We're building a radio-controlled tracked robot for industrial and tunnel fire brigades. It goes in where they won't send people, puts a heavy water jet on the fire and clears smoke with a fan. Two brigades will run our first units this season and tell us what to change, so I want robots in their hands soon and nothing that's slow to alter. After that, think 60 a year. It's a premium product: it has to work every time, though buyers still compare prices.

Water comes from their pumpers through two hoses, G3 threads, at up to 16 bar. I want 70 litres a second with 10 bar at the nozzle, from a tight jet to a fog, aimed 80° to each side and from 10° below level to 80° up. It must never tip itself over, whatever the pump does. The fan should move 9,000 cubic metres an hour, also with the jet off. A charge has to last 2.5 hours, driving for a quarter of that. Their workshops know 48 V, so use that, good for 7.5 kW. Everything gets soaked: IP67.

It has to get through a 1,050 mm opening and stow in a box 2.0 m long and 1.55 m high. Keep it under 900 kg dry. It should do 1.3 m/s on the flat, climb 25° ramps and clear 120 mm of rubble between the tracks. The operator must see out over the whole machine and know about flammable gas and heat. It works close to the fire, so it has to keep itself cool. If it dies in there, the crew must be able to drag it out, and back at the station they should reach battery and electrics without stripping the robot.

**Design reasoning**

**What the jet and the ramp demand**

1. *Recoil.* I size the nozzle for 80 L/s at 1.0 MPa, which gives margin on 70. The water leaves at 45 m/s, so it pushes back with 80 × 45 = 3.6 kN.
2. *Traction.* At 750 kg, a 25° ramp with 5% rolling drag asks 3.4 kN. At the track's 115 mm driving radius that is 200 N m per sprocket.
3. *Pressure.* Everything up to the nozzle must hold 16 bar.

**Stopping the jet from tipping the robot**

4. *Monitor in front and low.* Its elevation axis is 748 mm up. Behind the fan it would have to fire over it, at 1.1 m or more even with the fan sitting on the deck, and the safe pressure of a level jet would fall by a third.
5. *Limit the pressure, not the aim.* The weight holds 750 × 9.81 × 0.30 = 2.2 kN m about the last road wheel, taking the centre of mass 39 mm behind the middle wheel. A level jet at 1.0 MPa makes 3.6 × 0.748 = 2.7 kN m and tips it. Ballast for a factor of 1.6 would mean about 1,460 kg, far over the limit.
6. *A water-worked regulator.* It allows 0.4 MPa at −15°, 0.5 at level, 0.75 at 15° and 1.0 from 25° up. An upward jet also presses the nose down, so the factor stays near 1.6. The pilot's spring gives 0.4 MPa and only current raises it, so a power loss is safe on level ground.

**Driving the fan without emptying the battery**

7. *Water turbine.* The rotor needs about 3.1 kW for 10,000 m³/h. Even at 9,000, an electric fan would use 2.3 kW × 2.5 h = 5.7 kWh of a 7.2 kWh battery. Twelve 4.8 mm jets drive a bronze runner instead, using 7.2 L/s at 10 bar.
8. *Branch ahead of the jet valve.* The fan therefore runs with the jet shut. Spent water leaves through a deck outlet.
9. *Guards.* No gap exceeds 8 mm, and the blades run 32 mm behind the front guard.

**A hull that stays dry but opens from below**

10. *Closed tub.* Sides are 10 mm S235, belly and nose 8 mm. A lid on a silicone gasket covers the gear motors.
11. *Two belly hatches.* Opening from above would mean lifting off body and water main. Instead, battery and electrics each come down on a 10 mm S355 hatch, held by twelve sunk M8 screws, which doubles as a skid plate.
12. *Grooved pipe joints.* Lid and deck are 201 mm apart, and DN80 flanges are 200 across. Grooved couplings of 118 fit.

**Running gear on rubble**

13. *Five sprung 136 mm road wheels a side*, on 12 mm S355 arms. Rigid wheels would be lighter, but would load one wheel at a time on rubble. The rear springs are 200 N/mm against 125 elsewhere, since recoil lands on them.
14. *An outer frame plate* ties the posts of each side together. Track and guards bring the width to 920 mm, 927 over the screw heads.

**Seeing over the fan**

15. *Lifting mast.* The fan's top is at 1,319 mm. A fixed head at the 1.55 m limit would put its lens about 175 mm above that. A 300 mm lift puts it 296 above, and stows at 1,370. Gas, temperature and humidity sensors share the head.

**What each axis needs and has**

- Tracks: 200 N m needed. The 11.1 N m motor through 24:1 at 94% gives 251, 450 at peak; the reducer is rated at 500. The brake could hold 32 × 24 = 768 N m, so the reducer's 500 is the limit.
- Elevation: the jet's line crosses the axis, so only about 10 kg at 0.2 m counts, 20 N m plus seal drag. Motor and worm give 3 × 52 × 0.4 = 62 N m. The 4° lead angle holds it without a brake.
- Slew: the same drive. About 40 kg at 0.15 m on a 25° side slope asks 25 N m.
- Swivel bearings: 16 bar on an 85 mm seal is 9 kN. The jet, up to 149 mm off the slew axis, adds 0.54 kN m, which loads the worst rollers like another 4 × 0.54 / 0.1025 = 21 kN. The crossed roller bearing stands 96 kN static.
- Mast: about 10 kg, 100 N, against 750 N. Head pan: under 1 N m against 6.
- Nozzle sleeve 500 N and jet valve 60 N m: to be tested under pressure.

**Bought parts**

Motors, reducers, battery, drivers, tracks, dampers, valves, regulator, hoses, actuators, cameras and radio are bought, which shortens the way to the first units.

**Cables and hoses**

Looms leave the hull through glands in the lid for a junction box and the video transmitter. The leads of body, tower and monitor plug into these under a deck cover. The monitor's control cable has 535 mm of free length and needs 480 at full slew. The head's cord is coiled round the lift actuator. The stop button cuts the contactor and the fan valve.

**Making, at 60 a year**

- Hull, arms, body, tower: laser-cut, bent where needed, and welded. A change is a new cutting file.
- Posts, hubs, flanges, shafts: turned. Post ends are drilled after welding through one jig, so weld pull doesn't shift the holes.
- Monitor bends and swivel housings: sand-cast A356, since their curved passages and worm barrels would waste solid stock. Patterns are easy to alter.
- Water main: 304 stainless, welded.
- Fan blades: milled from solid PA6-GF30 until the brigades have reported, at a higher price, since a mould would be the slowest piece to change. Then moulded, 480 a year, so that all eight match. This is the one hard tool.
- Fog ring: printed PA12, no tool.

**Assembly**

1. Weld, jig-drill and coat the hull.
2. Fit gear motors, output shafts and tail switches; close the lid.
3. Bolt down the water main, then lower the body with tower and fan stand.
4. Fit head, monitor and fan; connect hoses; pressure-test.
5. Slide on arms, beams and frames, then each track with its loose sprocket; tension; fit guards.
6. Jack up the battery hatch on the cradle, plug in, then the electrics hatch.

**Check against the brief**

- Jet 70 L/s at 10 bar: to be tested from 25° up. The nozzle is sized for 80, but at 16 bar supply the losses on the way must stay under 6 bar. **Missed** lower down: 69 at 15°, 57 at level, 51 at −15°. Fold-down legs astern could allow more ahead, at their weight and price: does the buyer want them? To the side the track's outer edge holds 750 × 9.81 × 0.45 = 3.3 kN m, only 1.2 times what a full level jet makes.
- Tipping: met on paper on level ground, at about 1.6; a pump surge is to be tested. Grit could jam the regulator open, and the jet valve takes 6 s to shut, so a strainer and a second pressure limiter are needed. Nose-up on steep ramps a level jet would tip it: at 25° the weight holds only 0.94 kN m, and a jet level with the hull would make 1.1 even at 0.4 MPa. At 15° the factor would still be only 1.5 / 1.1 = 1.4. From the tilt sensor, less the hull's own squat of up to 3° under the jet, the controller takes 3% off the pressure for each degree of slope; where even 0.4 MPa leaves under 1.6, it keeps the jet shut, and holds tracks and monitor still while its valve closes. That shuts a level jet above about 10° of slope, where 1.74 / 1.08 = 1.6, and one aimed 10° down above about 5°, where 2.0 / 1.25 = 1.6. So slopes are met on paper too; how far the hull tilts on before the tracks stop is to be tested. **Missed**: a level or lowered jet on steeper slopes, and at 25° even one raised by less than about 22°, where 0.94 / 0.58 = 1.6.
- Two G3 inlets: met, under claw couplings. To screw off, these must go on with flat gaskets, not with the locking compound of the other pipe threads.
- 16 bar: to be tested. Fan valve and jet valve are rated at 25 bar, like the tail and supply hoses; valves for 16 or 20 would leave too little for a surge. The claw couplings, the drain cocks and the sprays' push-in tee and tubes have no rating yet, and need the same.
- Aim: met, ±90° and −15° to 90°. Jet to fog: to be tested.
- Fan: 10,000 m³/h estimated with 10 bar in the main, to be tested. Nothing throttles its branch, so at 16 bar it speeds up from 3,600 to about 4,600 rpm; rotor and blades are to be tested at that. Runs without the jet: met.
- 2.5 h: met on paper. 7.5 kW for 0.63 h plus 0.7 kW for the rest is 6.0 of 7.2 kWh.
- 48 V, 7.5 kW: not shown yet. Fuse (250 A) and drivers (2 × 100 A) carry the 156 A, but the battery's maker must confirm that it gives them.
- IP67 and self-cooling by two spray nozzles: to be tested.
- Width 927 of 1,050, length 1,750 of 2,000 with tail hose, stowed height 1,370 of 1,550: met.
- Mass: 750 of 900 kg dry, met; to be weighed.
- Speed 1.5 m/s against 1.3: met. 25° ramp: met for torque, with 0.9 kN left to drag the hoses; that drag and the grip on wet ground are to be tested.
- Rubble of 120 mm: met, with 147 − 10 = 137 under the hatches at rest, as ground clearance is measured. The rear springs, squeezed 6 mm at rest, let the tail sink the 17 to spare only when squeezed 19, at about three times that load. A bump hard enough to lift the rear wheels by their full 37 leaves 100 there, and the hatch then skids over the rubble.
- View, gas and heat sensing: met, with the raised lens 296 mm above the fan.
- Radio control: rated for 1,000 m; its reach in tunnels is to be tested, and its stop on a lost link settled before release.
- Recovery: met on paper on the flat, with two towing eyes and an outside brake release: 750 × 9.81 × 0.05 = 0.37 kN, plus the gears' drag. Up a 25° ramp it takes 3.4 kN, so the crew needs a winch.
- Service: met for battery and electrics, with the robot on ramps and a jack under the hatch. The jack comes with the robot, and a cradle is bolted to it: four coned pins, 9 mm high, stand in the hatch's corner screw holes, or the 64 kg battery could slip off onto someone. Those four screws come out first and go in last; the cradle leaves the other eight free. A gear motor still needs track, output shaft, monitor, body, water main and lid off.
- Easy to alter: met for the first units, whose blades are milled; after the brigades' reports, met but for the blade mould. Milling cuts through the glass fibres, so the milled blades and later the moulded ones must each pass the test at 4,600 rpm. Delivery time and price: not costed; suppliers must quote both before release.

Weak spots still open: a sheer step is limited to about 70 mm, an estimate to be tested, so kerbs need a ramp: will that do for the buyer, or must the track's nose change? At 80 L/s the 78 mm main runs at 17 m/s, so the pump must supply well over 10 bar. The losses are to be summed before release; over 6 bar, the bore must grow. A raised nozzle stands in the fan's stream.

**Open points, not yet in the model below**

- Fold-down legs astern: the buyer's answer, then their reach, hinges and lock. Release waits for that answer, since the level jet falls short.
- Strainer and second pressure limiter: still to be chosen. Release waits for both.
- Jack cradle: its frame and pins are still to be drawn. Release waits for it.

design.py (build123d, millimetres) builds the pieces and their assembly, and ends with product, the parts list, where each made piece names the folder of its shop programs. Part 1 of 6:

FILE: design.py
"""Tracked firefighting robot with a water monitor, a water-driven smoke fan and a camera tower.

The front is -y, +x is the robot's left, and y = 0 lies at the middle road wheel.
"""
from collections import defaultdict
from contextlib import contextmanager
from math import acos, atan2, cos, degrees, dist, hypot, pi, radians, sin, sqrt, tan

from build123d import *


# ---- Threads: diameter and pitch; pipe threads to ISO 228
G14, G1, G112, G3 = 13.2, 33.2, 47.8, 87.9
PITCH = {3: 0.5, 4: 0.7, 5: 0.8, 6: 1, 8: 1.25, 10: 1.5, 12: 1.75, 16: 2, 20: 1.5, 22: 1.5, 25: 1.5, 30: 1.5,
         50: 1.5, 63: 1.5, 85: 2, 120: 1.5, G14: 1.337, G1: 2.309, G112: 2.309, G3: 2.309}
CLEAR = {3: 3.4, 4: 4.5, 5: 5.5, 6: 6.6, 8: 9, 10: 11, 12: 13.5, 16: 18}
SIDES = (-1, 1)  # right, left
UP, DOWN, AHEAD, ASTERN = (0, 0, 1), (0, 0, -1), (0, -1, 0), (0, 1, 0)
WELD_PLAY = 0.4  # of a cut hole round what is welded into it
EDGE_BREAK = 0.3  # of the cut edges that a hand meets
GASKET, GASKET_GAP = 2, 1.6  # a flat ring, and the recess that it lies in; the flanges meet metal to metal
N7, M7, G7 = 0.02, 0.01, 0.02  # by which a seat grips the outer ring of a bearing, or lets it slide

# ---- Hull
HULL_HALF, HULL_WALL, BELLY_T = 265, 10, 8
NOSE_Y, TAIL_Y, FLOOR_Z, RIM_Z, RIM_T = -572, 590, 147, 385, 8
HULL_LINE = [(NOSE_Y, RIM_Z), (NOSE_Y, 275), (-505, FLOOR_Z), (535, FLOOR_Z), (TAIL_Y, 202), (TAIL_Y, RIM_Z)]
BELLY_R = 12
HULL_IN, FLOOR_TOP = HULL_HALF - HULL_WALL, FLOOR_Z + BELLY_T
LID_HALF, LID_Y, LID_T = 261, (-543, 582), 8  # 1 inside the body at each side and 5 at its tail
LID_Z = RIM_Z + RIM_T
LID_TOP = LID_Z + LID_T
PAD_H, UNIT_PAD_H = 15, 10  # tapped pads on the lid, so that no screw goes through it
BULKHEAD_Y, BULKHEAD_T = 2, 6
TOW_EYE, TOW_EYE_D, TOW_EYE_RIM = (622, 335), 36, 20  # for a 2 t shackle

# ---- The hull is a closed tub, into which the gear motors go from above. Its opening has a frame with blind threads under the rim,
# and the rim is cut back to a rebate for the lid's gasket
OPENING_HALF, LID_OPENING = 206, (-490, 535)
REBATE, SCREW_LINE, SURROUND, SURROUND_T, LID_SEAL = 15, 30, 46, 20, 10

# ---- Two like hatches lie under the belly as skid plates: the front one carries the battery, the rear one the electrics. With the robot
# on ramps each is let down on a jack, whose cradle has pins for the four corner screw holes
HATCH_YS, HATCH_OPENING, HATCH_T, HATCH_FRAME_T = (-236, 270), (-214, 214), 10, 15
HATCH_REBATE, HATCH_SCREW_LINE, HATCH_SURROUND, HATCH_EDGE, HATCH_SUNK, HATCH_DRAIN = 13, 24, 35, 38, 1, (160, 195)
HATCH_POCKET_D, HATCH_POCKET_DEPTH = 11, 8  # the belly is tapped, and a blind pocket in the frame closes each thread

# ---- Running gear; places across the robot count outward from the middle of the track
TRACK_X, TRACK_W, TRACK_LINKS = 375, 150, 40
CARCASS, TREAD, GUIDE_H, CORD = 15, 12, 14, 10.6
ROAD_D, ROLLER_D, IDLER_D = 136, 92, 176
SINK = 0.5  # of a road wheel into the rubber
ROAD_WHEELS = [(y, CARCASS + TREAD + ROAD_D / 2 - SINK) for y in range(-340, 341, 170)]
RAMP_WHEEL, ROLLERS, IDLER, SPROCKET = (-464, 160), [(-215, 391), (135, 391)], (-548, 314), (491, 253)
SPROCKET_TEETH, SPROCKET_ROOT, SPROCKET_TIP, SPROCKET_T = 10, 104, 118, 20
HUB_D, HUB_HALF, DISC_WEB, DISC_OUT, CAP_D, CAP_H, CAP_PCD = 58, 24, 37, 60, 72, 24, 54
ARM_AT, ARM_T, FRAME_AT, FRAME_T, BOSS_D = 8, 12, 35, 8, 34
ARM_WHEEL, ARM_CRANK, REAR_WHEEL, REAR_CRANK = (-78, -95), (-60, 35), (92, -95), (80, 0)
BUMP, FRONT_BUMP, DROOP = 20, 12, 4  # a wheel at full bump clears its drooping neighbour by 4
STOP_R, STOP_ANGLE, STOP_D, STOP_WEB = 42, 55, 24, 9
POST_D, POST_SPIGOT, PIVOT_D, PIVOT_SEAL_GAP, GREASE_AT, WHEEL_FLOAT = 32, 24, 19.9, 1.7, 12.5, 0.3
DAMPER_POST_D, DAMPER_SPIGOT, PIN_D, PIN_L, PIN_HOLE, AXLE_KEY, AXLE_SOCKET = 25, 18, 16, 70, 16.5, 8, (8, 11)
DAMPER_L, DAMPER_ANGLE, REAR_DAMPER_ANGLE = 150, 44, 81
# Each buffer is squeezed by 5 to 6 before its arm reaches the stop; the front arm strokes 14 and the others 24 to 26, so its buffer has a packer
BUFFER_L, PACKER_L = 14, 10
SPRING_D, SPRING_WIRE, SPRING_COILS, SPRING_RATE, SPRING_L, SPRING_FREE, SPRING_AT = 42, 7.5, 6, 125, 90, 96, 26
# The rear springs carry the jet's recoil and the track's pull as well as the weight: at JET_LIMITS the hull squats by 3 degrees, clear of the buffers
REAR_SPRING_D, REAR_SPRING_WIRE, REAR_SPRING_COILS, REAR_SPRING_RATE, REAR_SPRING_AT = 60, 10, 4, 200, 24
REAR_SEAT_D, REAR_SEAT_LIP = 56, 4  # the lip centres the spring
DAMPER_END, REAR_DAMPER_END = 84, 80  # from the upper eye to the face that the buffer meets
BEAM_POST, CLAMP_BOLTS, TAKE_UP, LET_OFF, SLIDE_END = (-420, 262), (-440, -390), 12, 16, -374
SHOE_L, SHOE_T, JACK_Y, JACK_OUT = 82, 28, -357, 20  # the jack screw lies outside the beam, where a spanner reaches it
PIVOT_WASHER, LUG_WINDOW = (34, 11, 3), [(-4, 19), (9, 62), (-19, 62)]
GUARD_X, GUARD_T, GUARD_LIP, GUARD_SILL, SILL_END, STANDOFF_D, STANDOFF_SPIGOT = 460, 3, 18, 35, 574, 20, 12
GUARD_LINE = [(584, 268), (562, 334), (204, 425), (-285, 427), (-475, 394), (-526, 338), (-506, 236), (-193, 236), (-152, 268)]
GUARD_SCREWS = [(92, 340), (-107, 340), (268, 295), (-363, 264)]

# ---- Track drive; places count outward from the hull's outer face
OUT_D, OUT_PCD, OUT_SPIGOT, OUT_FLANGE, OUT_BEARINGS, OUT_KEYS = 45, 135, 100, 15, (-8, 37), (-90, 88)
REDUCER_SPIGOT, SPIGOT_L, HEAD_POCKET, OUTPUT_COLLAR = 110, 8, (12, 7), (-134, -116)
OUTPUT_END, CLIP_GROOVE, CLIP_LAND, END_PLATE_T, END_PLATE_STEP, BONDED_T = -17, (42.5, 1.85), 7, 8, 56, 1.5  # groove to DIN 471
REDUCER_IN, REDUCER_AXIS, MOTOR_FACE, MOTOR_L, MOTOR_PCD, BRAKE_L = -150, -80, 140, 230, 145, 50
SPROCKET_PCD, SPROCKET_SEAT, REDUCTION = 96, 70, 24

# ---- Upper body; sizes of the sheet's inner face
BODY_T, BODY_HALF, BODY_BEVEL, SKIRT_Z, DECK_IN = 3, 262, 22, 395, 602
DECK_Z, DECK_HALF = DECK_IN + BODY_T, BODY_HALF - BODY_BEVEL
FRONT_Y, BROW_Y, BROW_Z, SCOOP_HALF, SCOOP_Z = LID_Y[0], -420, 571, 127, 523
TAIL_LINE = [(587, SKIRT_Z), (587, 538), (620, 542), (637, DECK_IN - BODY_BEVEL), (600, DECK_IN)]
BODY_RIBS = (115, 224, 372, 542)  # under the edges of the fan's stand and of the tower
DECK_COVERS = {"Deck cover": (-215, 215, -80, 96), "Valve cover": (50, 210, 392, 500)}  # from x to x, from y to y
TAB_T, TAB_REACH = 6, 7
RAIL_L, RAIL_W, RAIL_H, RAIL_EDGE, RAIL_PLAY, RAIL_SCREWS = 480, 10, 20, 3, 0.25, (-210, 0, 210)
SKIRT_SCREW_Z, SKIRT_SLOT, SIDE_RAIL_Y = 413, 22, 220
LAMP_X, EYE_X, LAMP_Z = 203, 68, 465
STOP_BUTTON, DECK_GLAND, SPRAY_Y = (-130, 302), (-150, -110), 585
GLAND_SCREWS = [(s * 20, k * 20) for s in SIDES for k in SIDES]
ANTENNA_X, ANTENNA_Y, ANTENNA_Z, ANTENNA_TAB_T, ANTENNA_L = -225, 662, 595, 6, 560

# ---- Water main: DN80 pipe, flanges DN100 PN16 to EN 1092
PIPE_D, PIPE_WALL, PIPE_Z, ELBOW_R, TEE_ARM, TEE_Y, STUB_L, SLEW_Y = 88.9, 3.2, 464, 76, 86, 330, 66, -287
FLANGE_D, FLANGE_PCD, FLANGE_T, FLANGE_NECK = 220, 180, 20, 10
FLANGE_Z = PIPE_Z + ELBOW_R + FLANGE_NECK
INLET_X, INLET_Y, INLET_L, STUB_THREAD = TEE_ARM + ELBOW_R, TEE_Y + ELBOW_R, 110, 28
FOOT_T, FOOT_SCREW, CHEEK_X, SADDLE_Y, SADDLE_T, BRANCH_Y, BRANCH_D = 8, (82, 104), 58, 500, 5, 440, 33
NIPPLE_L, SPRAY_BOSS_L, PAD_TOP = 18, 30, LID_TOP + PAD_H
DRAIN_AT, DRAIN_SCREWS = (0, 335), [(-20, 0), (20, 0)]
CHECK_VALVE_L, INLET_DRAIN_AT, SENDER_L = 100, 70, 60
# Regulator and jet valve have grooved ends to ISO 6182-12, as DN80 flanges of 200 find no room between lid and deck
GROOVE_SEAT, GROOVE_W, GROOVE_D, GROOVED_BORE, END_GAP = 15.9, 8, 84.9, 78, 2
COUPLING_D, COUPLING_CAVITY, COUPLING_PAD, COUPLING_BOLTS = 118, 105, 15, [(s * 70, 0) for s in SIDES]
COUPLING_KEY = END_GAP / 2 + GROOVE_SEAT
VALVE_PIPE_L, REGULATOR_L, REGULATOR_D, JET_VALVE_L, JET_VALVE_BORE, JET_VALVE_DRIVE = 72, 230, 120, 97, 76, (112, 237)
REGULATOR_Y = SLEW_Y + ELBOW_R + VALVE_PIPE_L + END_GAP + REGULATOR_L / 2
JET_VALVE_Y = REGULATOR_Y + END_GAP + (REGULATOR_L + JET_VALVE_L) / 2
PIPE_JOINTS = (REGULATOR_Y - (REGULATOR_L + END_GAP) / 2, *[JET_VALVE_Y + s * (JET_VALVE_L + END_GAP) / 2 for s in SIDES])
REGULATOR_FOOT_Y, PILOT_VALVE = -88, (28, 542)  # the pilot lies under the deck cover

# A regulator that the water itself works holds the monitor to the pressure below within 0.1 s, whatever the pump or a kinked hose does;
# this leaves a factor of 1.6 against tipping. Its pilot's spring gives 0.4 MPa, which is safe at every elevation, and only current raises that:
# the controller sets it from the elevation encoder, 3% less for each degree of slope, and lowers the nozzle only once the pressure sender
# shows the lower pressure. If the tilt sensor finds the hull 2 degrees past its squat, it drops the current.
# On a slope where even 0.4 MPa leaves under 1.6 it keeps the butterfly shut, and holds tracks and monitor still while that closes.
# The butterfly only shuts off, and stands wide open while the jet runs. Without power or CAN it shuts itself.
RECOIL, JET_LIMITS = 3600, {-15: 0.4, 0: 0.5, 15: 0.75, 25: 1.0}  # N per MPa; MPa at each elevation

# ---- Tail hose on the left inlet, as it hangs; it gives way where a slope or a step meets it, and lets the supply line trail in a turn.
# Two wire ropes between its end fittings take the line's drag past the crimps
WHIP_RUN, WHIP_BEND_R, WHIP_BEND, WHIP_END, WHIP_ROLL, WHIP_ROPE_D, WHIP_ROPE_AT = 95, 300, 17, 175, 222, 6, 58

# ---- Monitor
SLEW_Z, ELEVATION, LOOP_ANGLE = 738, 79, 36
WATERWAY_D, WATERWAY_BORE, BEND_R, LOOP_R = 90, 74, 60, 92
SWIVEL_D, SWIVEL_BACK, SWIVEL_FLOOR, SWIVEL_RIM, SWIVEL_END, SWIVEL_PCD = 132, -58, -48, 37, 45, 118
SPINDLE_D, SWIVEL_BORE, CROSSED_D, CROSSED_BORE = 85, 110, 90, 115  # bearings 61817 and SX011818
BALL_AT, CROSSED_AT, CROSSED_END = -25, 14, 27
COLLAR_D, WIPER_AT, CAP_THREAD, NOSE_PLAY, LINER_D, LINER_L, WEEP_ANGLE = 95, 33, 120, 0.3, 90, 18, 90 + LOOP_ANGLE
WHEEL_D, WHEEL_HUBS, WHEEL_HALF, TEETH_HALF, SHRINK, WHEEL_KEY = 108, (92.6, 99), 12, 8.5, 0.08, 22
MODULE, WHEEL_TEETH, WORM_D, WORM_HALF, BACKLASH = 2, 52, 28, 19, 0.3
WORM_Y, WORM_LEAD = (MODULE * WHEEL_TEETH + WORM_D) / 2, pi * MODULE
WHEEL_PITCH_R, THROAT_R, FLANK_ANGLE, GAP_STATIONS = MODULE * WHEEL_TEETH / 2, WORM_D / 2 + 1.25 * MODULE, 20, range(-9, 10, 3)
BARREL_D, BARREL_BORE, BARREL_HALF, BARREL_EAR, WORM_BUSH_L, DRAFT = 43, 34, 58, 23, 14, 2
GEARBOX_L, GEARBOX_W, MOTOR_AT, SENSOR_PORTS = 72, 64, 38, {"slew": 300, "elevation": 225}
CROSS_L = SWIVEL_END - SWIVEL_BACK
GAUGE_X, STALK_L = 145, 58
CONTROL_BOX, CONTROL_AT = (126, 170, 76), (-115, 844)
NOZZLE_SEAT, BRACKET_T, LUG_T, NOZZLE_D, NOZZLE_LIP, NOZZLE_TIP = 78, 6, 4, 95, 332, 380
ADAPTOR_THREAD, ADAPTOR_SEAL, ADAPTOR_END, ADAPTOR_D, SPIDER_T = 102, 112, 117, 82, 15
SPIDER_AT = ADAPTOR_END + GASKET_GAP
SLEEVE_AT, HEAD_AT, HEAD_D, HEAD_TOP, BUMPER_D, FLUTES, FOG_TEETH, SLEEVE_STROKE = 190, 278, 132, 345, 150, 12, 36, 30
ACTUATOR_ANGLE, ACTUATOR_R, ACTUATOR_HALF, CAMERA_SHELF = 220, 80, 18, (170, 241)

# ---- Fan; z runs forward along its axis from the face of the rim
FAN_AT, FAN_TILT, RIM_D, BAND_BACK, DUCT_D, DUCT_BACK, SHROUD_T = (0, -2, 1062), 11, 495, -75, 416, -138, 2
TRIM_T, NOTCH_DEPTH, SHROUD_FLANGE_T, RIM_PCD, GRILLE_T = 3, 20, 6, 464, 6
SPOKES, SPOKE_D, SPOKE_R, SPOKE_FOOT, SPOKE_BEND, SPOKE_BEND_R, SPOKE_RUN = 24, 5, 210, 8, 75, 15, 98
SPOKE_LAP, BADGE_D, RING_WIRE = 14, 200, 2.5
# No gap in either guard is over 8, for which ISO 13857 asks 20 to the blades; they run 32 behind the front one and 70 before the rear one
RING_RADII = dict(zip("ABCDEFGHIJKLMNO", (*range(86, 197, 10), 204, 211, 213.7)))
GRILLE_HUB, GRILLE_BORE, GRILLE_ARMS = 156, 406, 12
BLADES, FAN_HUB_D, FAN_HUB_L, ROTOR_Z, BLADE_T = 8, 150, 24, -53, 5
BLADE_ROWS = [(44, 32, 0, BLADE_T), (76, 32, 0, BLADE_T), (104, 62, 44, BLADE_T), (150, 78, 33, 4.5), (198, 84, 25, 4)]  # radius, chord, pitch, thickness
BLADE_SCREWS = [(54, 0), (67, 0)]
TURBINE_D, TURBINE_PCD, TURBINE_FLANGE, FAN_BEARINGS, JET_BODY_L, JET_FLOOR = 150, 134, 14, (-89, -136), 50, 8
JETS, JET_D, JET_AT, JET_ANGLE, PORT_AT, PORT_ANGLE, COVER_L = 12, 4.8, (44.5, 6), 20, -24, -10, 80
RUNNER_D, RUNNER_W, RUNNER_BORE, PILOT_D, PILOT_H, NECK_D = 98, 16, 98.8, 120, 2, 60
BUCKETS, BUCKET_FLOOR, BUCKET_W, BUCKET_R, BUCKET_ANGLE, BUCKET_AT = 20, 41, 7, 6.5, 37, 2.2
SPOT_D, SPOT_AT, JET_ENDS = 8.5, 3.5, (-19, 26)
JET_BODY_Z = DUCT_BACK - GRILLE_T - TURBINE_FLANGE
COVER_Z = JET_BODY_Z - JET_BODY_L
NECK_END = COVER_Z - PILOT_H
RUNNER_Z = NECK_END - 1.2 - RUNNER_W
LEG_X, LEG_Y, LEG_W, LEG_LIP, LEG_T, LEG_TOP, CRADLE_T, CROSSBAR_Z = 130, 167, 90, 40, 4, 878, 8, 780
LEG_BOLTS = [(LEG_Y - 20, 795), (LEG_Y + 20, 795), (LEG_Y - 20, 852)]
STAND_SCREWS = [(s * 65, LEG_Y + k * 35) for s in SIDES for k in SIDES]

# ---- Tower and head; sizes of the sheet's inner face, from the mast's axis
TOWER_AT, TOWER_H, TOWER_T, TOWER_HALF, TOWER_FRONT, TOWER_BACK = (-145, 455), 563, 2, 73, -93, 83
TOWER_FACE, TOWER_SPLAY = (51, 25), 1.3  # half width of the front at foot and top; depth of the corner facet to its width
SHELF_T, SHELVES = 8, (0, 350, 550)  # stowed, the mast's cap stands 6 over the upper guide, and its 3 mm fillet weld 3
TOWER_SCREWS = [(s * 52, k * 50) for s in SIDES for k in SIDES]
GUIDE_T, GUIDE_SCREWS, BACK_SCREW_X = 10, [(s * 46, y) for s in SIDES for y in (-30, 40)], 30
MAST_W, MAST_WALL, MAST_Z, MAST_L, MAST_PIN, MAST_CAP_T, LIFT = 60, 3, 54, 520, 470, 6, 300
CONDUIT_D, CONDUIT_L, COIL_R, COIL_PITCH, HEAD_SOCKET = 10, 440, 42, 7, (-56, 22)  # way of the head's cord
CONDUIT_AT = tuple(s * (MAST_W / 2 - MAST_WALL - CONDUIT_D / 2) for s in SIDES)
HEAD_Z, HEAD_T, HEAD_HALF, HEAD_FACE, HEAD_H, HEAD_EAVE = 1188, 1.5, 100, 68, 178, 158
HEAD_FRONT, HEAD_WING, HEAD_BACK, HEAD_KEEL, HEAD_CHINE = -125, -115, 135, 50, 58
WINDOW_Z, VISOR_Z, VISOR_HALF, VISOR_DEPTH, HEAD_BAR, HEAD_SCREWS = 127, 70, 59, 8, 55, (-105, 5, 115)

# ---- Electrics
# The battery hangs by its flanges between two bearers, 15 over its hatch, which gives 2 when the robot grounds on it at 2 g
BATTERY, BATTERY_Y, BEARER, BATTERY_DROP = (350, 420, 225), HATCH_YS[0], (380, 25, 25), 10
BEARER_X, BATTERY_Z, SOCKET_Z, PLUG_L = 189, FLOOR_Z + BEARER[2], 137, 70
BATTERY_SOCKETS = [("Battery plug", -60), ("Charge plug", 0), ("Battery plug", 60)]
BATTERY_SCREWS = [(s * BEARER_X, k * 170) for s in SIDES for k in SIDES]
TRAY_T, TRAY_HALF, TRAY_Y, TRAY_STUDS, STUD_L = 8, 142, (64, 476), [(s * 128, y) for s in SIDES for y in (84, 390)], 20
TRAY_TOP = FLOOR_Z + TRAY_T
BOARD, BOARD_AT, BOARD_T, BOARD_LIFT = (120, 90), (4, 114), 1.6, 10
BOARD_SCREWS = [(s * 55, k * 40) for s in SIDES for k in SIDES]
UNITS = {"Motor driver": (100, 170, 36), "Converter 24 V": (80, 120, 42), "Converter 12 V": (70, 90, 32), "Contactor": (50, 60, 45),
         "Tilt sensor": (30, 30, 18), "Bus bar": (24, 70, 30), "Radio": (60, 100, 30),
         "Video transmitter": (80, 120, 36), "Junction box": (110, 130, 45)}
ON_TRAY = [("Motor driver", -53, 375, 0), ("Motor driver", 53, 375, 0), ("Converter 24 V", -100, 196, 0), ("Converter 12 V", 104, 212, 0),
           ("Contactor", 0, 228, 0), ("Tilt sensor", 92, 118, 0), ("Bus bar", 46, 222, 0)]
ON_LID = [("Radio", 98, 12, 0), ("Video transmitter", 176, 12, 0), ("Junction box", -150, 12, 0)]
LID_GLANDS = [(-108, 200), (-108, 150), (95, 250)]
# Every lead of body, tower and monitor ends in a keyed plug under the deck cover: thread, place on the unit, and the way the socket looks
HARNESS = {"Junction box": {"right lamp": (12, (-45, -65, 21), AHEAD), "obstacle": (12, (-22, -65, 21), AHEAD), "left lamp": (12, (22, -65, 21), AHEAD),
                            "stop": (12, (-40, 45, 45), UP), "head": (12, (-14, 45, 45), UP), "lift": (12, (12, 45, 45), UP),
                            "alarm": (12, (38, 45, 45), UP), "monitor": (23, (-30, 5, 45), UP), "nozzle camera": (12, (6, -45, 45), UP)},
           "Video transmitter": {"front camera": (12, (30, -60, 21), AHEAD), "rear camera": (12, (12, -60, 21), AHEAD),
                                 "antenna": (12, (-23, -60, 21), AHEAD)}}
HARNESS_PLUGS = {12: ("Harness plug", 15, 42), 23: ("Monitor plug", 27, 60)}  # by thread: piece, diameter, length
HULL_PORTS = [("Hull vent", 30, 160, 335), ("Isolator", 30, -60, 335), ("Brake release", 22, 0, 335),  # in the tail: thread, x, z
              ("Charge socket", 30, 60, 335), ("Main fuse", 50, -60, 250), ("Monitor fuse", 22, 15, 250), ("Branch fuse", 22, 60, 250)]


def polar(r, angle, about=(0, 0)):
    return about[0] + r * cos(radians(angle)), about[1] + r * sin(radians(angle))


def circle_of(pcd, count, start=0):
    return [polar(pcd / 2, start + 360 * k / count) for k in range(count)]


def shifted(a, b):
    return a[0] + b[0], a[1] + b[1]


PIVOTS = [(y - ARM_WHEEL[0], z - ARM_WHEEL[1]) for y, z in ROAD_WHEELS[:4]]
STOP_POSTS = [polar(STOP_R, STOP_ANGLE, p) for p in PIVOTS]
CRANKS = [shifted(p, ARM_CRANK) for p in PIVOTS] + [shifted(PIVOTS[3], REAR_CRANK)]
DAMPER_POSTS = [polar(DAMPER_L, a, c) for c, a in zip(CRANKS, [DAMPER_ANGLE] * 4 + [REAR_DAMPER_ANGLE])]
SWIVEL_SCREWS = [polar(SWIVEL_PCD / 2, s * a) for s in SIDES for a in (62, 90, 118)]  # their heads lie beside the bend
BARREL_SCREWS = [(s * BARREL_EAR, 0) for s in SIDES]
REDUCER_SCREWS = circle_of(OUT_PCD, 2, 90)
LUG_SCREWS = circle_of(121, 4, 45)
ACTUATOR_SCREWS = [(ACTUATOR_R, s * 26) for s in SIDES]
FOOT_SCREWS = [(s * FOOT_SCREW[0], SLEW_Y + k * FOOT_SCREW[1]) for s in SIDES for k in SIDES]
SADDLE_SCREWS = [(s * 90, SADDLE_Y - 30) for s in SIDES]
REGULATOR_SCREWS = [(s * FOOT_SCREW[0], REGULATOR_FOOT_Y) for s in SIDES]
TURBINE_SCREWS = circle_of(TURBINE_PCD, 6, PORT_ANGLE + 30)
LIFT_SCREWS = [(s * 22, k * 22) for s in SIDES for k in SIDES]
MIDDLE = [(0, 0)]


# ======== Features that many pieces share; each works on the part or sketch being built

def level(z, up=1):
    """The plane at height z that looks up or down."""
    return Plane((0, 0, z), (1, 0, 0), (0, 0, up))


def turned(*rows, on=Plane.XY, mode=Mode.ADD):
    """Revolves a closed profile of (diameter, z) or (diameter, z, chamfer) about the normal of a plane."""
    corners = [Vector(row[0] / 2, row[1]) for row in rows]
    points = []
    for k, (row, corner) in enumerate(zip(rows, corners)):
        neighbours = corners[k - 1], corners[(k + 1) % len(rows)]
        points += [corner + (n - corner).normalized() * row[2] for n in neighbours] if len(row) > 2 else [corner]
    with BuildSketch(Plane(on.origin, on.x_dir, -on.y_dir)) as profile:
        Polygon(*points, align=None)
    revolve(profile.sketch, Axis(on.origin, on.z_dir), mode=mode)


def rod(d, z0, z1, bore=0, edge=0, on=Plane.XY, mode=Mode.ADD):
    """A cylinder or sleeve, with its edges broken if asked."""
    outer, inner = (edge,) * bool(edge), (edge,) * bool(edge and bore)
    turned((bore, z0, *inner), (d, z0, *outer), (d, z1, *outer), (bore, z1, *inner), on=on, mode=mode)


def stud(d, shoulder, tip):
    """Profile rows of a male thread with its relief and chamfer, in rising z."""
    pitch, way = PITCH[d], 1 if tip > shoulder else -1
    root, relief = d - round(1.5 * pitch, 1), shoulder + way * round(2 * pitch, 1)
    return [(root, shoulder), (root, relief), (d, relief), (d, tip, round(0.7 * pitch, 1))][::way]


def outline(*corners, mode=Mode.ADD):
    """A polygon of (x, y) or (x, y, corner radius)."""
    with BuildSketch() as shape:
        Polygon(*[c[:2] for c in corners], align=None)
        for x, y, radius in (c for c in corners if len(c) > 2):
            fillet(shape.vertices().sort_by_distance((x, y, 0))[0], radius)
    add(shape.sketch, mode=mode)


def lever(a, ra, b, rb):
    """Two circles and the web between their tangents."""
    heading, spread = degrees(atan2(b[1] - a[1], b[0] - a[0])), degrees(acos((ra - rb) / dist(a, b)))
    with BuildSketch() as shape:
        with BuildLine():
            near = ThreePointArc(*[polar(ra, heading + turn, a) for turn in (spread, 180, -spread)])
            far = ThreePointArc(*[polar(rb, heading + turn, b) for turn in (-spread, 0, spread)])
            Line(near @ 1, far @ 0)
            Line(far @ 1, near @ 0)
        make_face()
    add(shape.sketch)


def pierce(d, spots=MIDDLE):
    with Locations(*spots):
        Circle(d / 2, mode=Mode.SUBTRACT)


def window(half, span, radius, mode=Mode.ADD):
    """A rounded rectangle, symmetric in x, between two values of y."""
    with Locations((0, sum(span) / 2)):
        RectangleRounded(2 * half, span[1] - span[0], radius, mode=mode)


def drill(d, on, spots, depth):
    """Holes from a plane, against its normal."""
    with BuildSketch(on) as holes:
        with Locations(*spots):
            Circle(d / 2)
    extrude(holes.sketch, -depth, mode=Mode.SUBTRACT)


def tap(d, on, spots, depth):
    """Blind tapped holes; the tap drill runs three pitches further."""
    drill(d, on, spots, depth)
    drill(round(d - PITCH[d], 1), on, spots, depth + 3 * PITCH[d])


def countersink(d, on, spots, sunk=0):
    """Through holes for ISO 10642 screws, whose heads lie so far under a plane."""
    with Locations(on), Locations(*spots):
        CounterSinkHole(CLEAR[d] / 2, round(1.12 * d, 1) + sunk, counter_sink_angle=90)


def slots(length, width, on, spots, depth):
    with BuildSketch(on) as holes:
        with Locations(*spots):
            SlotOverall(length, width)
    extrude(holes.sketch, -depth, mode=Mode.SUBTRACT)


def block(width, length, z0, z1, radius=2, at=(0, 0), on=Plane.XY, mode=Mode.ADD):
    with BuildSketch(on.offset(z0)) as shape:
        with Locations(at):
            RectangleRounded(width, length, radius)
    extrude(shape.sketch, z1 - z0, mode=mode)


def winding(corners):
    return sum((a.cross(b) for a, b in zip(corners, corners[1:] + corners[:1])), Vector()).normalized()


def set_back(corners, k, distance):
    """Moves edge k of a panel inward, its ends sliding along the edges beside it."""
    count = len(corners)
    inward = winding(corners).cross(corners[(k + 1) % count] - corners[k]).normalized()
    for end, beside in ((k, k - 1), ((k + 1) % count, (k + 2) % count)):
        way = corners[beside] - corners[end]
        corners[end] += way * (distance / way.dot(inward))


def fold(panels, t, outward, radius=None):
    """Bent sheet. Panels are polygons on one face of it, and the metal lies toward `outward` of the first.
    Each further panel starts with the two corners at which it hangs on an edge of an earlier one."""
    radius = radius or t
    sharp = [[Vector(c) for c in panel] for panel in panels]
    trimmed = [list(panel) for panel in sharp]
    normals = [winding(sharp[0]) * (1 if winding(sharp[0]).dot(Vector(outward)) > 0 else -1)]
    bends = []
    for child, (a, b, *_) in enumerate(sharp[1:], 1):
        edges = [(i, k, p, panel[(k + 1) % len(panel)]) for i, panel in enumerate(sharp[:child]) for k, p in enumerate(panel)]
        parent, k, p, q = min(edges, key=lambda e: sum((c - e[2]).length + (c - e[3]).length - (e[3] - e[2]).length for c in (a, b)))
        leaving, entering = (q - p).cross(winding(sharp[parent])).normalized(), winding(sharp[child]).cross(b - a).normalized()
        hinge, angle = leaving.cross(entering).normalized(), leaving.get_angle(entering)
        normal = normals[parent]
        normals.append(normal.rotate(Axis((0, 0, 0), hinge), angle))
        reach = radius + t if entering.dot(normal) > 0 else -radius
        for panel, edge in ((parent, k), (child, 0)):
            set_back(trimmed[panel], edge, abs(reach) * tan(radians(angle / 2)))
        bends.append((parent, k, child, hinge, angle, reach))
    for corners, normal in zip(trimmed, normals):
        extrude(Face(Wire.make_polygon(corners)), t, dir=normal)
    for parent, k, child, hinge, angle, reach in bends:
        root, normal = trimmed[parent][k], normals[parent]
        spans = [sorted((c - root).dot(hinge) for c in ends) for ends in ((trimmed[parent] * 2)[k:k + 2], trimmed[child][:2])]
        a, b = root + hinge * max(s[0] for s in spans), root + hinge * min(s[1] for s in spans)
        revolve(Face(Wire.make_polygon([a, b, b + normal * t, a + normal * t])), Axis(root + normal * reach, hinge), angle)


def strip(line, half):
    """Panels of a strip, symmetric in x, that follows a line of (y, z)."""
    return [[(-half, *a), (half, *a), (half, *b), (-half, *b)] for a, b in zip(line, line[1:])]


def flat_piece(t, corners, *holes):
    """A plate on z = 0, with (diameter, spots) for each kind of hole."""
    with BuildPart() as part:
        with BuildSketch():
            outline(*corners)
            for d, spots in holes:
                pierce(d, spots)
        extrude(amount=t)
    return part.part


def round_piece(t, d, *holes):
    """A disc on z = 0, with (diameter, spots) for each kind of hole."""
    with BuildPart() as part:
        with BuildSketch():
            Circle(d / 2)
            for hole, spots in holes:
                pierce(hole, spots)
        extrude(amount=t)
    return part.part


def turned_piece(*rows):
    with BuildPart() as part:
        turned(*rows)
    return part.part


def sleeve_piece(d, bore, length, edge=0):
    with BuildPart() as part:
        rod(d, 0, length, bore, edge)
    return part.part


def oblong(x0, x1, y0, y1, radius=0):
    return [(x, y, radius)[:2 + bool(radius)] for x, y in ((x0, y0), (x1, y0), (x1, y1), (x0, y1))]


def symmetric(*half):
    """The corners of one side, and their mirror image in x."""
    return [*half, *[(-c[0], *c[1:]) for c in half[::-1]]]


# ======== Hull

def make_hull_side():  # with an eye astern for towing and lashing; to lift the robot, two more slings go round the beam posts
    (y, z), ear = TOW_EYE, TOW_EYE_D / 2 + TOW_EYE_RIM
    eye = [(TAIL_Y, z - ear - 25, 10), (y + ear, z - ear, 30), (y + ear, z + ear, 30), (TAIL_Y, z + ear, 5)]
    corners = [HULL_LINE[0], *[(*c, BELLY_R + BELLY_T) for c in HULL_LINE[1:-1]], *eye, HULL_LINE[-1]]
    return flat_piece(HULL_WALL, corners, (POST_SPIGOT + WELD_PLAY, [*PIVOTS, BEAM_POST, *STOP_POSTS]), (DAMPER_SPIGOT + WELD_PLAY, DAMPER_POSTS),
                      (TOW_EYE_D, [TOW_EYE]), (REDUCER_SPIGOT + 0.3, [SPROCKET]), (CLEAR[6], [shifted(SPROCKET, s) for s in REDUCER_SCREWS]),
                      (CLEAR[10], [shifted(SPROCKET, s) for s in circle_of(OUT_PCD, 6)]))


def opening(grown=0, mode=Mode.ADD, span=LID_OPENING, y=0):
    """The outline of an opening of the hull, grown by so much all round."""
    window(OPENING_HALF + grown, (y + span[0] - grown, y + span[1] + grown), min(8 + grown, 12), mode)


def screws_round(span, line, gaps):
    """The screws round an opening, so far outside it, with so many gaps along each side."""
    front, back = span[0] - line, span[1] + line
    along = [(s * (OPENING_HALF + line), round(front + (back - front) * k / gaps)) for s in SIDES for k in range(gaps + 1)]
    return along + [(s * 80, y) for s in SIDES for y in (front, back)]


LID_SCREWS, HATCH_SCREWS = screws_round(LID_OPENING, SCREW_LINE, 7), screws_round(HATCH_OPENING, HATCH_SCREW_LINE, 3)
# Nose plate and belly meet on their inner edges at the knuckle, and the vee between them shows as a welded seam
KNUCKLE = atan2(HULL_LINE[2][0] - NOSE_Y, HULL_LINE[1][1] - FLOOR_Z)
KNUCKLE_VEE = BELLY_T * tan(KNUCKLE / 2)


def make_hull_nose():
    return flat_piece(BELLY_T, oblong(-HULL_IN, HULL_IN, HULL_LINE[1][1] + KNUCKLE_VEE, RIM_Z))


def make_hull_belly():
    edge = polar(KNUCKLE_VEE, degrees(KNUCKLE) - 90, HULL_LINE[1])
    with BuildPart() as part:
        fold(strip([edge, *HULL_LINE[2:]], HULL_IN), BELLY_T, (0, 1, 0), BELLY_R)
        for _, thread, x, z in HULL_PORTS:
            drill(thread + 0.5, Plane.XZ.offset(BELLY_T - TAIL_Y), [(x, z)], BELLY_T)
        with BuildSketch(level(FLOOR_Z)):
            for y in HATCH_YS:
                opening(HATCH_REBATE, span=HATCH_OPENING, y=y)
        extrude(amount=BELLY_T, mode=Mode.SUBTRACT)
        drill(8, level(FLOOR_TOP), [shifted((0, y), s) for y in HATCH_YS for s in HATCH_SCREWS], BELLY_T)
    return part.part


def make_hatch_frame():
    with BuildPart() as part:
        with BuildSketch():
            opening(HATCH_SURROUND, span=HATCH_OPENING)
            opening(mode=Mode.SUBTRACT, span=HATCH_OPENING)
        extrude(amount=HATCH_FRAME_T)
        drill(HATCH_POCKET_D, level(0, -1), HATCH_SCREWS, HATCH_POCKET_DEPTH)
    return part.part


def make_belly_hatch():  # its screws lie under the face that skids
    with BuildPart() as part:
        with BuildSketch():
            opening(HATCH_EDGE, span=HATCH_OPENING)
            pierce(G14, [HATCH_DRAIN])
        extrude(amount=-HATCH_T)
        countersink(8, level(-HATCH_T, -1), HATCH_SCREWS, HATCH_SUNK)
    return part.part


def rebate_gasket(rebate, span):
    """It lies in the rebate, and is squeezed from 10 to 8."""
    with BuildPart() as part:
        with BuildSketch():
            opening(rebate - 0.5, span=span)
            opening(2, Mode.SUBTRACT, span)
        extrude(amount=LID_SEAL)
    return part.part


def make_hatch_gasket():
    return rebate_gasket(HATCH_REBATE, HATCH_OPENING)


def make_rim_frame():
    with BuildPart() as part:
        with BuildSketch():
            opening(SURROUND)
            opening(mode=Mode.SUBTRACT)
        extrude(amount=SURROUND_T)
        tap(8, level(SURROUND_T), LID_SCREWS, 12)
    return part.part


def make_bulkhead():  # through its window a hand reaches the battery's plugs, and a motor draws off its reducer
    with BuildPart() as part:
        with BuildSketch():
            outline(*oblong(-HULL_IN, HULL_IN, FLOOR_TOP + HATCH_FRAME_T, RIM_Z - SURROUND_T, 12))
            window(225, (213, 335), 20, Mode.SUBTRACT)
        extrude(amount=BULKHEAD_T)
    return part.part


def make_hull_rim():
    with BuildPart() as part:
        with BuildSketch():
            window(HULL_HALF - 3, (NOSE_Y + 5, TAIL_Y - 3), 4)
            opening(REBATE, Mode.SUBTRACT)
            pierce(CLEAR[8], LID_SCREWS)
        extrude(amount=RIM_T)
    return part.part


def make_lid_gasket():
    return rebate_gasket(REBATE, LID_OPENING)


def unit_screws(name, x=0, y=0, turn=0):
    return [polar(UNITS[name][1] / 2 + 7, turn + s * 90, (x, y)) for s in SIDES]


def make_hull_lid():
    return flat_piece(LID_T, oblong(-LID_HALF, LID_HALF, *LID_Y, 6), (CLEAR[8], LID_SCREWS), (25, LID_GLANDS))


def tapped_block(length, width, height, d, spots=MIDDLE):
    """A length of flat bar on z = 0, tapped through."""
    with BuildPart() as part:
        Box(length, width, height, align=(Align.CENTER, Align.CENTER, Align.MIN))
        drill(d, level(height), spots, height)
    return part.part


def make_pedestal_pad():
    return tapped_block(35, 35, PAD_H, 10)


def make_unit_pad():
    return tapped_block(50, 16, UNIT_PAD_H, 5)


def make_body_rail():  # round-edged bar, welded along the lid's edge in a jig: it leads the body's springy skirt on
    with BuildPart() as part:
        Box(RAIL_L, RAIL_W, RAIL_H, align=(Align.CENTER, Align.MIN, Align.MIN))
        fillet(edges().filter_by(Axis.X), RAIL_EDGE)
        drill(6, Plane.XZ, [(x, SKIRT_SCREW_Z - LID_TOP) for x in RAIL_SCREWS], RAIL_W)
    return part.part


def make_battery_bearer():
    return tapped_block(*BEARER, 8, [(y, 0) for x, y in BATTERY_SCREWS if x > 0])


def make_tray():  # it carries the electrics, and leads their heat into the rear hatch
    return flat_piece(TRAY_T, oblong(-TRAY_HALF, TRAY_HALF, *TRAY_Y, 5), (10, TRAY_STUDS), (5, [s for unit in ON_TRAY for s in unit_screws(*unit)]),
                      (3, [shifted(BOARD_AT, s) for s in BOARD_SCREWS]))


def make_controller_board():
    return flat_piece(BOARD_T, oblong(-BOARD[0] / 2, BOARD[0] / 2, -BOARD[1] / 2, BOARD[1] / 2), (3.2, BOARD_SCREWS))


# ======== Running gear

# The posts are welded into the hull with solid ends. Then one jig, which also drills beam and frame, is clamped to all 14 of a side,
# and their ends are tapped or reamed through it: the holes lie true within 0.1, however a post has pulled.

def post(d, spigot, *end):
    """A post as it is welded into the hull side; z counts from the middle of the track."""
    wall = HULL_HALF - TRACK_X
    return turned_piece((0, wall - HULL_WALL), (spigot, wall - HULL_WALL, 0.5), (spigot, wall), (d, wall), *end, (0, end[-1][1]))


def necked_post(shoulder, neck):
    return post(POST_D, POST_SPIGOT, (POST_D, shoulder, 0.5), (neck, shoulder), (neck, FRAME_AT, 0.5))


def tapped_post(blank, thread, ways=()):
    with BuildPart() as part:
        add(blank)
        tap(thread, level(blank.bounding_box().max.Z), MIDDLE, 2 * thread)
        for d, on, mouth, floor in ways:
            rod(d, floor, mouth, on=on, mode=Mode.SUBTRACT)
    return part.part


def grease_ways(arms):
    """(diameter, plane, from, to): grease from the hollow bolt runs along the post and out under each bush, on the neutral axis."""
    outlets = [(3, Plane((0, 0, z), (0, 0, 1), (1, 0, 0)), PIVOT_D / 2, 0) for z in (GREASE_AT, -GREASE_AT)[:arms]]
    return [(5, Plane.XY, FRAME_AT, -GREASE_AT - 3)] * (arms - 1) + outlets


def pivot_blank(arms):
    return necked_post((1 - arms) * FRAME_AT, PIVOT_D)


def make_pivot_post():
    return tapped_post(pivot_blank(1), 10, grease_ways(1))


def make_twin_pivot_post():  # carries the fourth arm and the rear arm side by side
    return tapped_post(pivot_blank(2), 10, grease_ways(2))


def damper_post_blank():
    return post(DAMPER_POST_D, DAMPER_SPIGOT, (DAMPER_POST_D, -ARM_AT, 0.5))


def make_damper_post():  # reamed for the pin that carries the damper's eye and the beam
    blank = damper_post_blank()
    with BuildPart() as part:
        add(blank)
        drill(PIN_D, level(FRAME_AT), MIDDLE, PIN_L + 2)
    return part.part


def beam_post_blank():
    return post(POST_D, POST_SPIGOT, (POST_D, ARM_AT, 0.5))


def make_beam_post():  # its bolt clamps frame and beam against its end
    return tapped_post(beam_post_blank(), 12)


def stop_post_blank():
    return necked_post(-SPRING_D / 2 - 1, STOP_D)


def make_stop_post():
    return tapped_post(stop_post_blank(), 10)


def make_post_sleeve():
    return sleeve_piece(22, PIN_HOLE, FRAME_AT - ARM_AT - ARM_T, 0.3)


def make_beam_boss():
    return sleeve_piece(30, 12.5, FRAME_AT - ARM_AT - ARM_T)


def arm_plate(wheel, crank, low, high):
    """A bell crank about its pivot; the stop post runs in its curved slot from `low` to `high` degrees."""
    spare = degrees(0.8 / STOP_R)
    with BuildPart() as part:
        with BuildSketch():
            with BuildLine(mode=Mode.PRIVATE):
                way = CenterArc((0, 0), STOP_R, STOP_ANGLE + low + spare, high - low - 2 * spare)
            lever((0, 0), 20, wheel, 24)
            lever((0, 0), 21, crank, 14)
            lever((0, 0), 22, polar(STOP_R - 8, STOP_ANGLE + (low + high) / 2), 18)
            SlotArc(way, STOP_D + 2 + 2 * STOP_WEB)
            Circle(26)
            with Locations(wheel):
                Circle(HUB_D / 2 + 10)
            SlotArc(way, STOP_D + 2, mode=Mode.SUBTRACT)
            pierce(BOSS_D + WELD_PLAY)
            pierce(HUB_D + WELD_PLAY, [wheel])
            pierce(12, [crank])
        extrude(amount=ARM_T)
    return part.part


def make_front_arm():
    return arm_plate(ARM_WHEEL, ARM_CRANK, -DROOP, FRONT_BUMP)


def make_swing_arm():
    return arm_plate(ARM_WHEEL, ARM_CRANK, -DROOP, BUMP)


def make_rear_arm():
    return arm_plate(REAR_WHEEL, REAR_CRANK, -BUMP, DROOP)


def make_arm_boss():  # shorter than its bush, which carries an O-ring on each end
    return sleeve_piece(BOSS_D, 25, FRAME_AT - 2 * PIVOT_SEAL_GAP, 0.5)


def make_arm_bush():
    return sleeve_piece(25.05, 20, FRAME_AT - 0.4, 0.5)


def make_damper_spring():
    return sleeve_piece(SPRING_D, SPRING_D - 2 * SPRING_WIRE, SPRING_L)


def make_rear_damper_spring():
    return sleeve_piece(REAR_SPRING_D, REAR_SPRING_D - 2 * REAR_SPRING_WIRE, SPRING_L)


def wheel_hub(stock=0):
    """A tube in which the outer rings of two 6204 bearings slide, with end float; the stock in their seats is bored out after welding."""
    seat, bore = HUB_HALF - 14 - WHEEL_FLOAT / 2, 47 + G7 - 2 * stock
    return turned_piece((bore, -HUB_HALF, 0.5 + stock), (HUB_D, -HUB_HALF, 0.5), (HUB_D, HUB_HALF, 0.5), (bore, HUB_HALF, 0.5 + stock),
                        (bore, seat), (41, seat), (41, -seat), (bore, -seat))


def make_wheel_hub():
    return wheel_hub()


AXLE_END = DISC_OUT - 2


def axle_blank():
    collar, seat, neck = HUB_HALF - 14, HUB_HALF - 0.5, DISC_WEB - 4.5
    half = [(25, collar), (20.01, collar), (20.01, seat, 0.5), (16.97, seat), (16.97, neck, 0.3), *stud(16, neck, AXLE_END), (0, AXLE_END)]
    return turned_piece(*[(d, -z, *edge) for d, z, *edge in half[::-1]], *half)


def make_wheel_axle():  # a hexagon key in either end holds it while a socket with a through hole turns the nut
    blank = axle_blank()
    with BuildPart() as part:
        add(blank)
        for end in (level(s * AXLE_END, s) for s in SIDES):
            hexagon(AXLE_KEY + 0.1, -AXLE_SOCKET[0], 0, end, Mode.SUBTRACT)
            drill(AXLE_KEY, end, MIDDLE, AXLE_SOCKET[1])
    return part.part


def wheel_disc(d, rim):
    """One of the two dished discs of a wheel."""
    with BuildPart() as part:
        turned((17, HUB_HALF, 0.3), (26, HUB_HALF), (26, HUB_HALF + 1), (d, HUB_HALF + 1, 2), (d, DISC_OUT, 2.5),
               (d - 2 * rim, DISC_OUT, 1.5), (d - 2 * rim - 4, DISC_WEB), (17, DISC_WEB, 0.3))
        drill(4, level(DISC_WEB), circle_of(CAP_PCD, 4, 45), DISC_WEB)
    return part.part


def make_road_wheel():
    return wheel_disc(ROAD_D, 11)


def make_roller_wheel():
    return wheel_disc(ROLLER_D, 7)


def make_idler_wheel():
    return wheel_disc(IDLER_D, 12)


def make_hub_cap():
    with BuildPart() as part:
        turned((32, 0), (CAP_D, 0), (CAP_D, CAP_H, 1.5), (0, CAP_H), (0, CAP_H - 2), (32, CAP_H - 2))
        countersink(4, level(CAP_H), circle_of(CAP_PCD, 4, 45))
    return part.part

def make_track_beam():  # carries the return rollers, the ramp wheel and the idler slide
    under, top, horn = 334, 364, 396
    saddles = [c for y, z in ROLLERS[::-1] for c in ((y + 62, top), (y + 39, horn, 4), (y - 39, horn, 4), (y - 62, top))]
    with BuildPart() as part:
        with BuildSketch():
            outline((360, under, 6), (360, top, 10), *saddles, (-486, 345, 12), (-470, 230, 30),
                    (*polar(42, 140, RAMP_WHEEL), 4), (*polar(42, -40, RAMP_WHEEL), 4), (-418, 200, 30),
                    (-385, 245, 20), (-335, 292, 20), (-270, under, 20))
            with Locations(*DAMPER_POSTS):
                Circle(17)
            pierce(PIN_HOLE, DAMPER_POSTS)
            pierce(12.5, [BEAM_POST])
            pierce(HUB_D + WELD_PLAY, [*ROLLERS, RAMP_WHEEL])
            with Locations(*[(y + (LET_OFF - TAKE_UP) / 2, IDLER[1]) for y in CLAMP_BOLTS]):
                SlotCenterToCenter(TAKE_UP + LET_OFF, 13, mode=Mode.SUBTRACT)
        extrude(amount=ARM_T)
    return part.part


def make_idler_slide():
    with BuildPart() as part:
        with BuildSketch():
            outline(*oblong(0, SLIDE_END - IDLER[0], -22, 22, 4))
            Circle(HUB_D / 2 + 12)
            pierce(HUB_D + WELD_PLAY)
            pierce(12, [(y - IDLER[0], 0) for y in CLAMP_BOLTS])
        extrude(amount=ARM_T)
    return part.part


def make_jack_block():
    return tapped_block(30, 2 * JACK_OUT, 15, 12)


def make_jack_shoe():  # it lies under the slide's two bolts, and the jack screw pushes on its end
    with BuildPart() as part:
        Box(SHOE_L, 25, SHOE_T, align=(Align.MAX, Align.CENTER, Align.MIN))
        drill(12.5, level(SHOE_T), [(y - SLIDE_END, 0) for y in CLAMP_BOLTS], SHOE_T)
    return part.part


def make_track_frame():
    lugs = [c for y, z in PIVOTS for c in ((y - 30, z + 55, 8), (y - 16, z - 17, 14), (y + 12, z - 17, 14), (y + 54, z + 55, 8))]
    with BuildPart() as part:
        with BuildSketch():
            outline((-436, 245, 10), *lugs, (330, 245, 10), (364, 320, 10), (364, 356, 10), (-268, 356, 10), (-290, 280, 10), (-436, 280, 10))
            for pivot in PIVOTS:
                outline(*[(*shifted(pivot, c), 3) for c in LUG_WINDOW], mode=Mode.SUBTRACT)
            pierce(ROLLER_D + 6, ROLLERS)
            pierce(CLEAR[10], [*PIVOTS, *STOP_POSTS])
            pierce(CLEAR[8], DAMPER_POSTS)
            pierce(CLEAR[12], [BEAM_POST])
            pierce(STANDOFF_SPIGOT + WELD_PLAY, GUARD_SCREWS)
        extrude(amount=FRAME_T)
    return part.part


def make_guard_standoff():
    length = GUARD_X - GUARD_T - TRACK_X - FRAME_AT - FRAME_T
    with BuildPart() as part:
        turned((0, 2 - FRAME_T), (STANDOFF_SPIGOT, 2 - FRAME_T, 0.5), (STANDOFF_SPIGOT, 0), (STANDOFF_D, 0), (STANDOFF_D, length, 0.5), (0, length))
        tap(6, level(length), MIDDLE, 14)
    return part.part


def side_guard(side):
    """The plate stands on x = 0, with lips turned in along the front and the bottom; the top edge, beside the track, has none.
    The deep lip behind the step runs on inside the track to the tail, and carries the part that covers the sprocket."""
    corners = [Vector(0, y, z) for y, z in GUARD_LINE]
    edges = [(a, b, GUARD_LIP) for a, b in zip(corners[4:7], corners[5:8])] + [(corners[8], Vector(0, SILL_END, corners[0].Z), GUARD_SILL)]
    lips = []
    for a, b, depth in edges:
        gap, lip = (b - a).normalized() * GUARD_T, Vector(-side * depth, 0, 0)
        lips.append([a + gap, b - gap, b - gap + lip, a + gap + lip])
    with BuildPart() as part:
        fold([corners, *lips], GUARD_T, (side, 0, 0))
        drill(CLEAR[6], Plane.YZ.offset(GUARD_T), GUARD_SCREWS, 2 * GUARD_T)
    return part.part


def make_right_guard():
    return side_guard(-1)


def make_left_guard():
    return side_guard(1)


def track_path(offset):
    """The loop round the wheels, so far outside their rims; it starts where it meets the sprocket."""
    wheels = [(SPROCKET, SPROCKET_ROOT), (ROLLERS[1], ROLLER_D / 2), (ROLLERS[0], ROLLER_D / 2), (IDLER, IDLER_D / 2),
              (RAMP_WHEEL, ROLLER_D / 2), (ROAD_WHEELS[0], ROAD_D / 2 - SINK), (ROAD_WHEELS[-1], ROAD_D / 2 - SINK)]
    pairs = list(zip(wheels, wheels[1:] + wheels[:1]))
    normals = [degrees(atan2(b[1] - a[1], b[0] - a[0]) - acos((ra - rb) / dist(a, b))) for (a, ra), (b, rb) in pairs]
    edges = []
    for k, ((a, ra), (b, rb)) in enumerate(pairs):
        wrap = (normals[k] - normals[k - 1]) % 360
        edges.append(Edge.make_three_point_arc(*[polar(ra + offset, normals[k] - wrap * f, a) for f in (1, 0.5, 0)]))
        edges.append(Edge.make_line(polar(ra + offset, normals[k], a), polar(rb + offset, normals[k], b)))
    return edges


def track_station(links):
    """The place on the track's inner face after so many links: X along it, Y toward the wheels."""
    edges = track_path(CORD)
    run = links * sum(e.length for e in edges) / TRACK_LINKS
    for edge in edges:
        if run <= edge.length:
            way = edge % (run / edge.length)
            return Location(edge @ (run / edge.length), degrees(atan2(way.Y, way.X))) * Pos(0, CORD)
        run -= edge.length


def make_track():
    with BuildPart() as part:
        extrude(Face(Wire(track_path(CARCASS)), [Wire(track_path(0))]), TRACK_W / 2, both=True)
        for side in SIDES:
            with BuildSketch(level(side * 13)):  # staggered tread blocks
                with Locations(*[track_station(k + 0.5 + side * 0.2) for k in range(TRACK_LINKS)]):
                    Polygon(*symmetric((13, -CARCASS - TREAD), (22, 5 - CARCASS)), align=None)
                add(Face(Wire(track_path(CARCASS + TREAD))), mode=Mode.INTERSECT)
            extrude(amount=side * (TRACK_W / 2 - 13), clean=False)
            with BuildSketch(level(side * 12.5)):  # guide lugs
                with Locations(*[track_station(k + 0.5) for k in range(TRACK_LINKS)]):
                    Polygon(*symmetric((13, -3), (6, GUIDE_H)), align=None)
            extrude(amount=side * 10, clean=False)
        with Locations(*[track_station(k) * Pos(0, -CARCASS / 2) for k in range(TRACK_LINKS)]):  # windows for the sprocket
            Box(38, 2 * CARCASS, SPROCKET_T + 3, mode=Mode.SUBTRACT)
    return part.part


# ======== Track drive

def keyseat(length, width, d, depth, z):
    """Cuts a seat for a DIN 6885 key into the +X side of a shaft."""
    slots(length, width, Plane((d / 2, 0, z), (0, 0, 1), (1, 0, 0)), MIDDLE, depth)


def keyway(width, reach, z0, z1):
    """Cuts a keyway into the +X side of a bore."""
    with Locations((0, 0, z0)):
        Box(reach, width, z1 - z0, align=(Align.MIN, Align.CENTER, Align.MIN), mode=Mode.SUBTRACT)


def make_output_housing():  # seats for two 6209 bearings and a lip seal; its spigot is centred by the reducer itself
    inner, outer, bore, spigot = OUT_BEARINGS[0] + 19, OUT_BEARINGS[1], 85 - M7, OUT_SPIGOT - 0.06
    with BuildPart() as part:
        turned((bore, -SPIGOT_L, 1), (spigot, -SPIGOT_L, 1), (spigot, 0), (154, 0), (154, GASKET_GAP), (176, GASKET_GAP, 0.5), (176, OUT_FLANGE, 1),
               (110, OUT_FLANGE), (110, 70, 2), (bore, 70, 1), (bore, outer), (77, outer), (77, inner), (bore, inner))
        drill(CLEAR[10], level(OUT_FLANGE), circle_of(OUT_PCD, 6), OUT_FLANGE)
        drill(HEAD_POCKET[0], level(0, -1), REDUCER_SCREWS, HEAD_POCKET[1])
    return part.part


def make_output_gasket():  # outside the ring of screws, each of which has a bonded seal
    return round_piece(GASKET, 174, (154.5, MIDDLE))
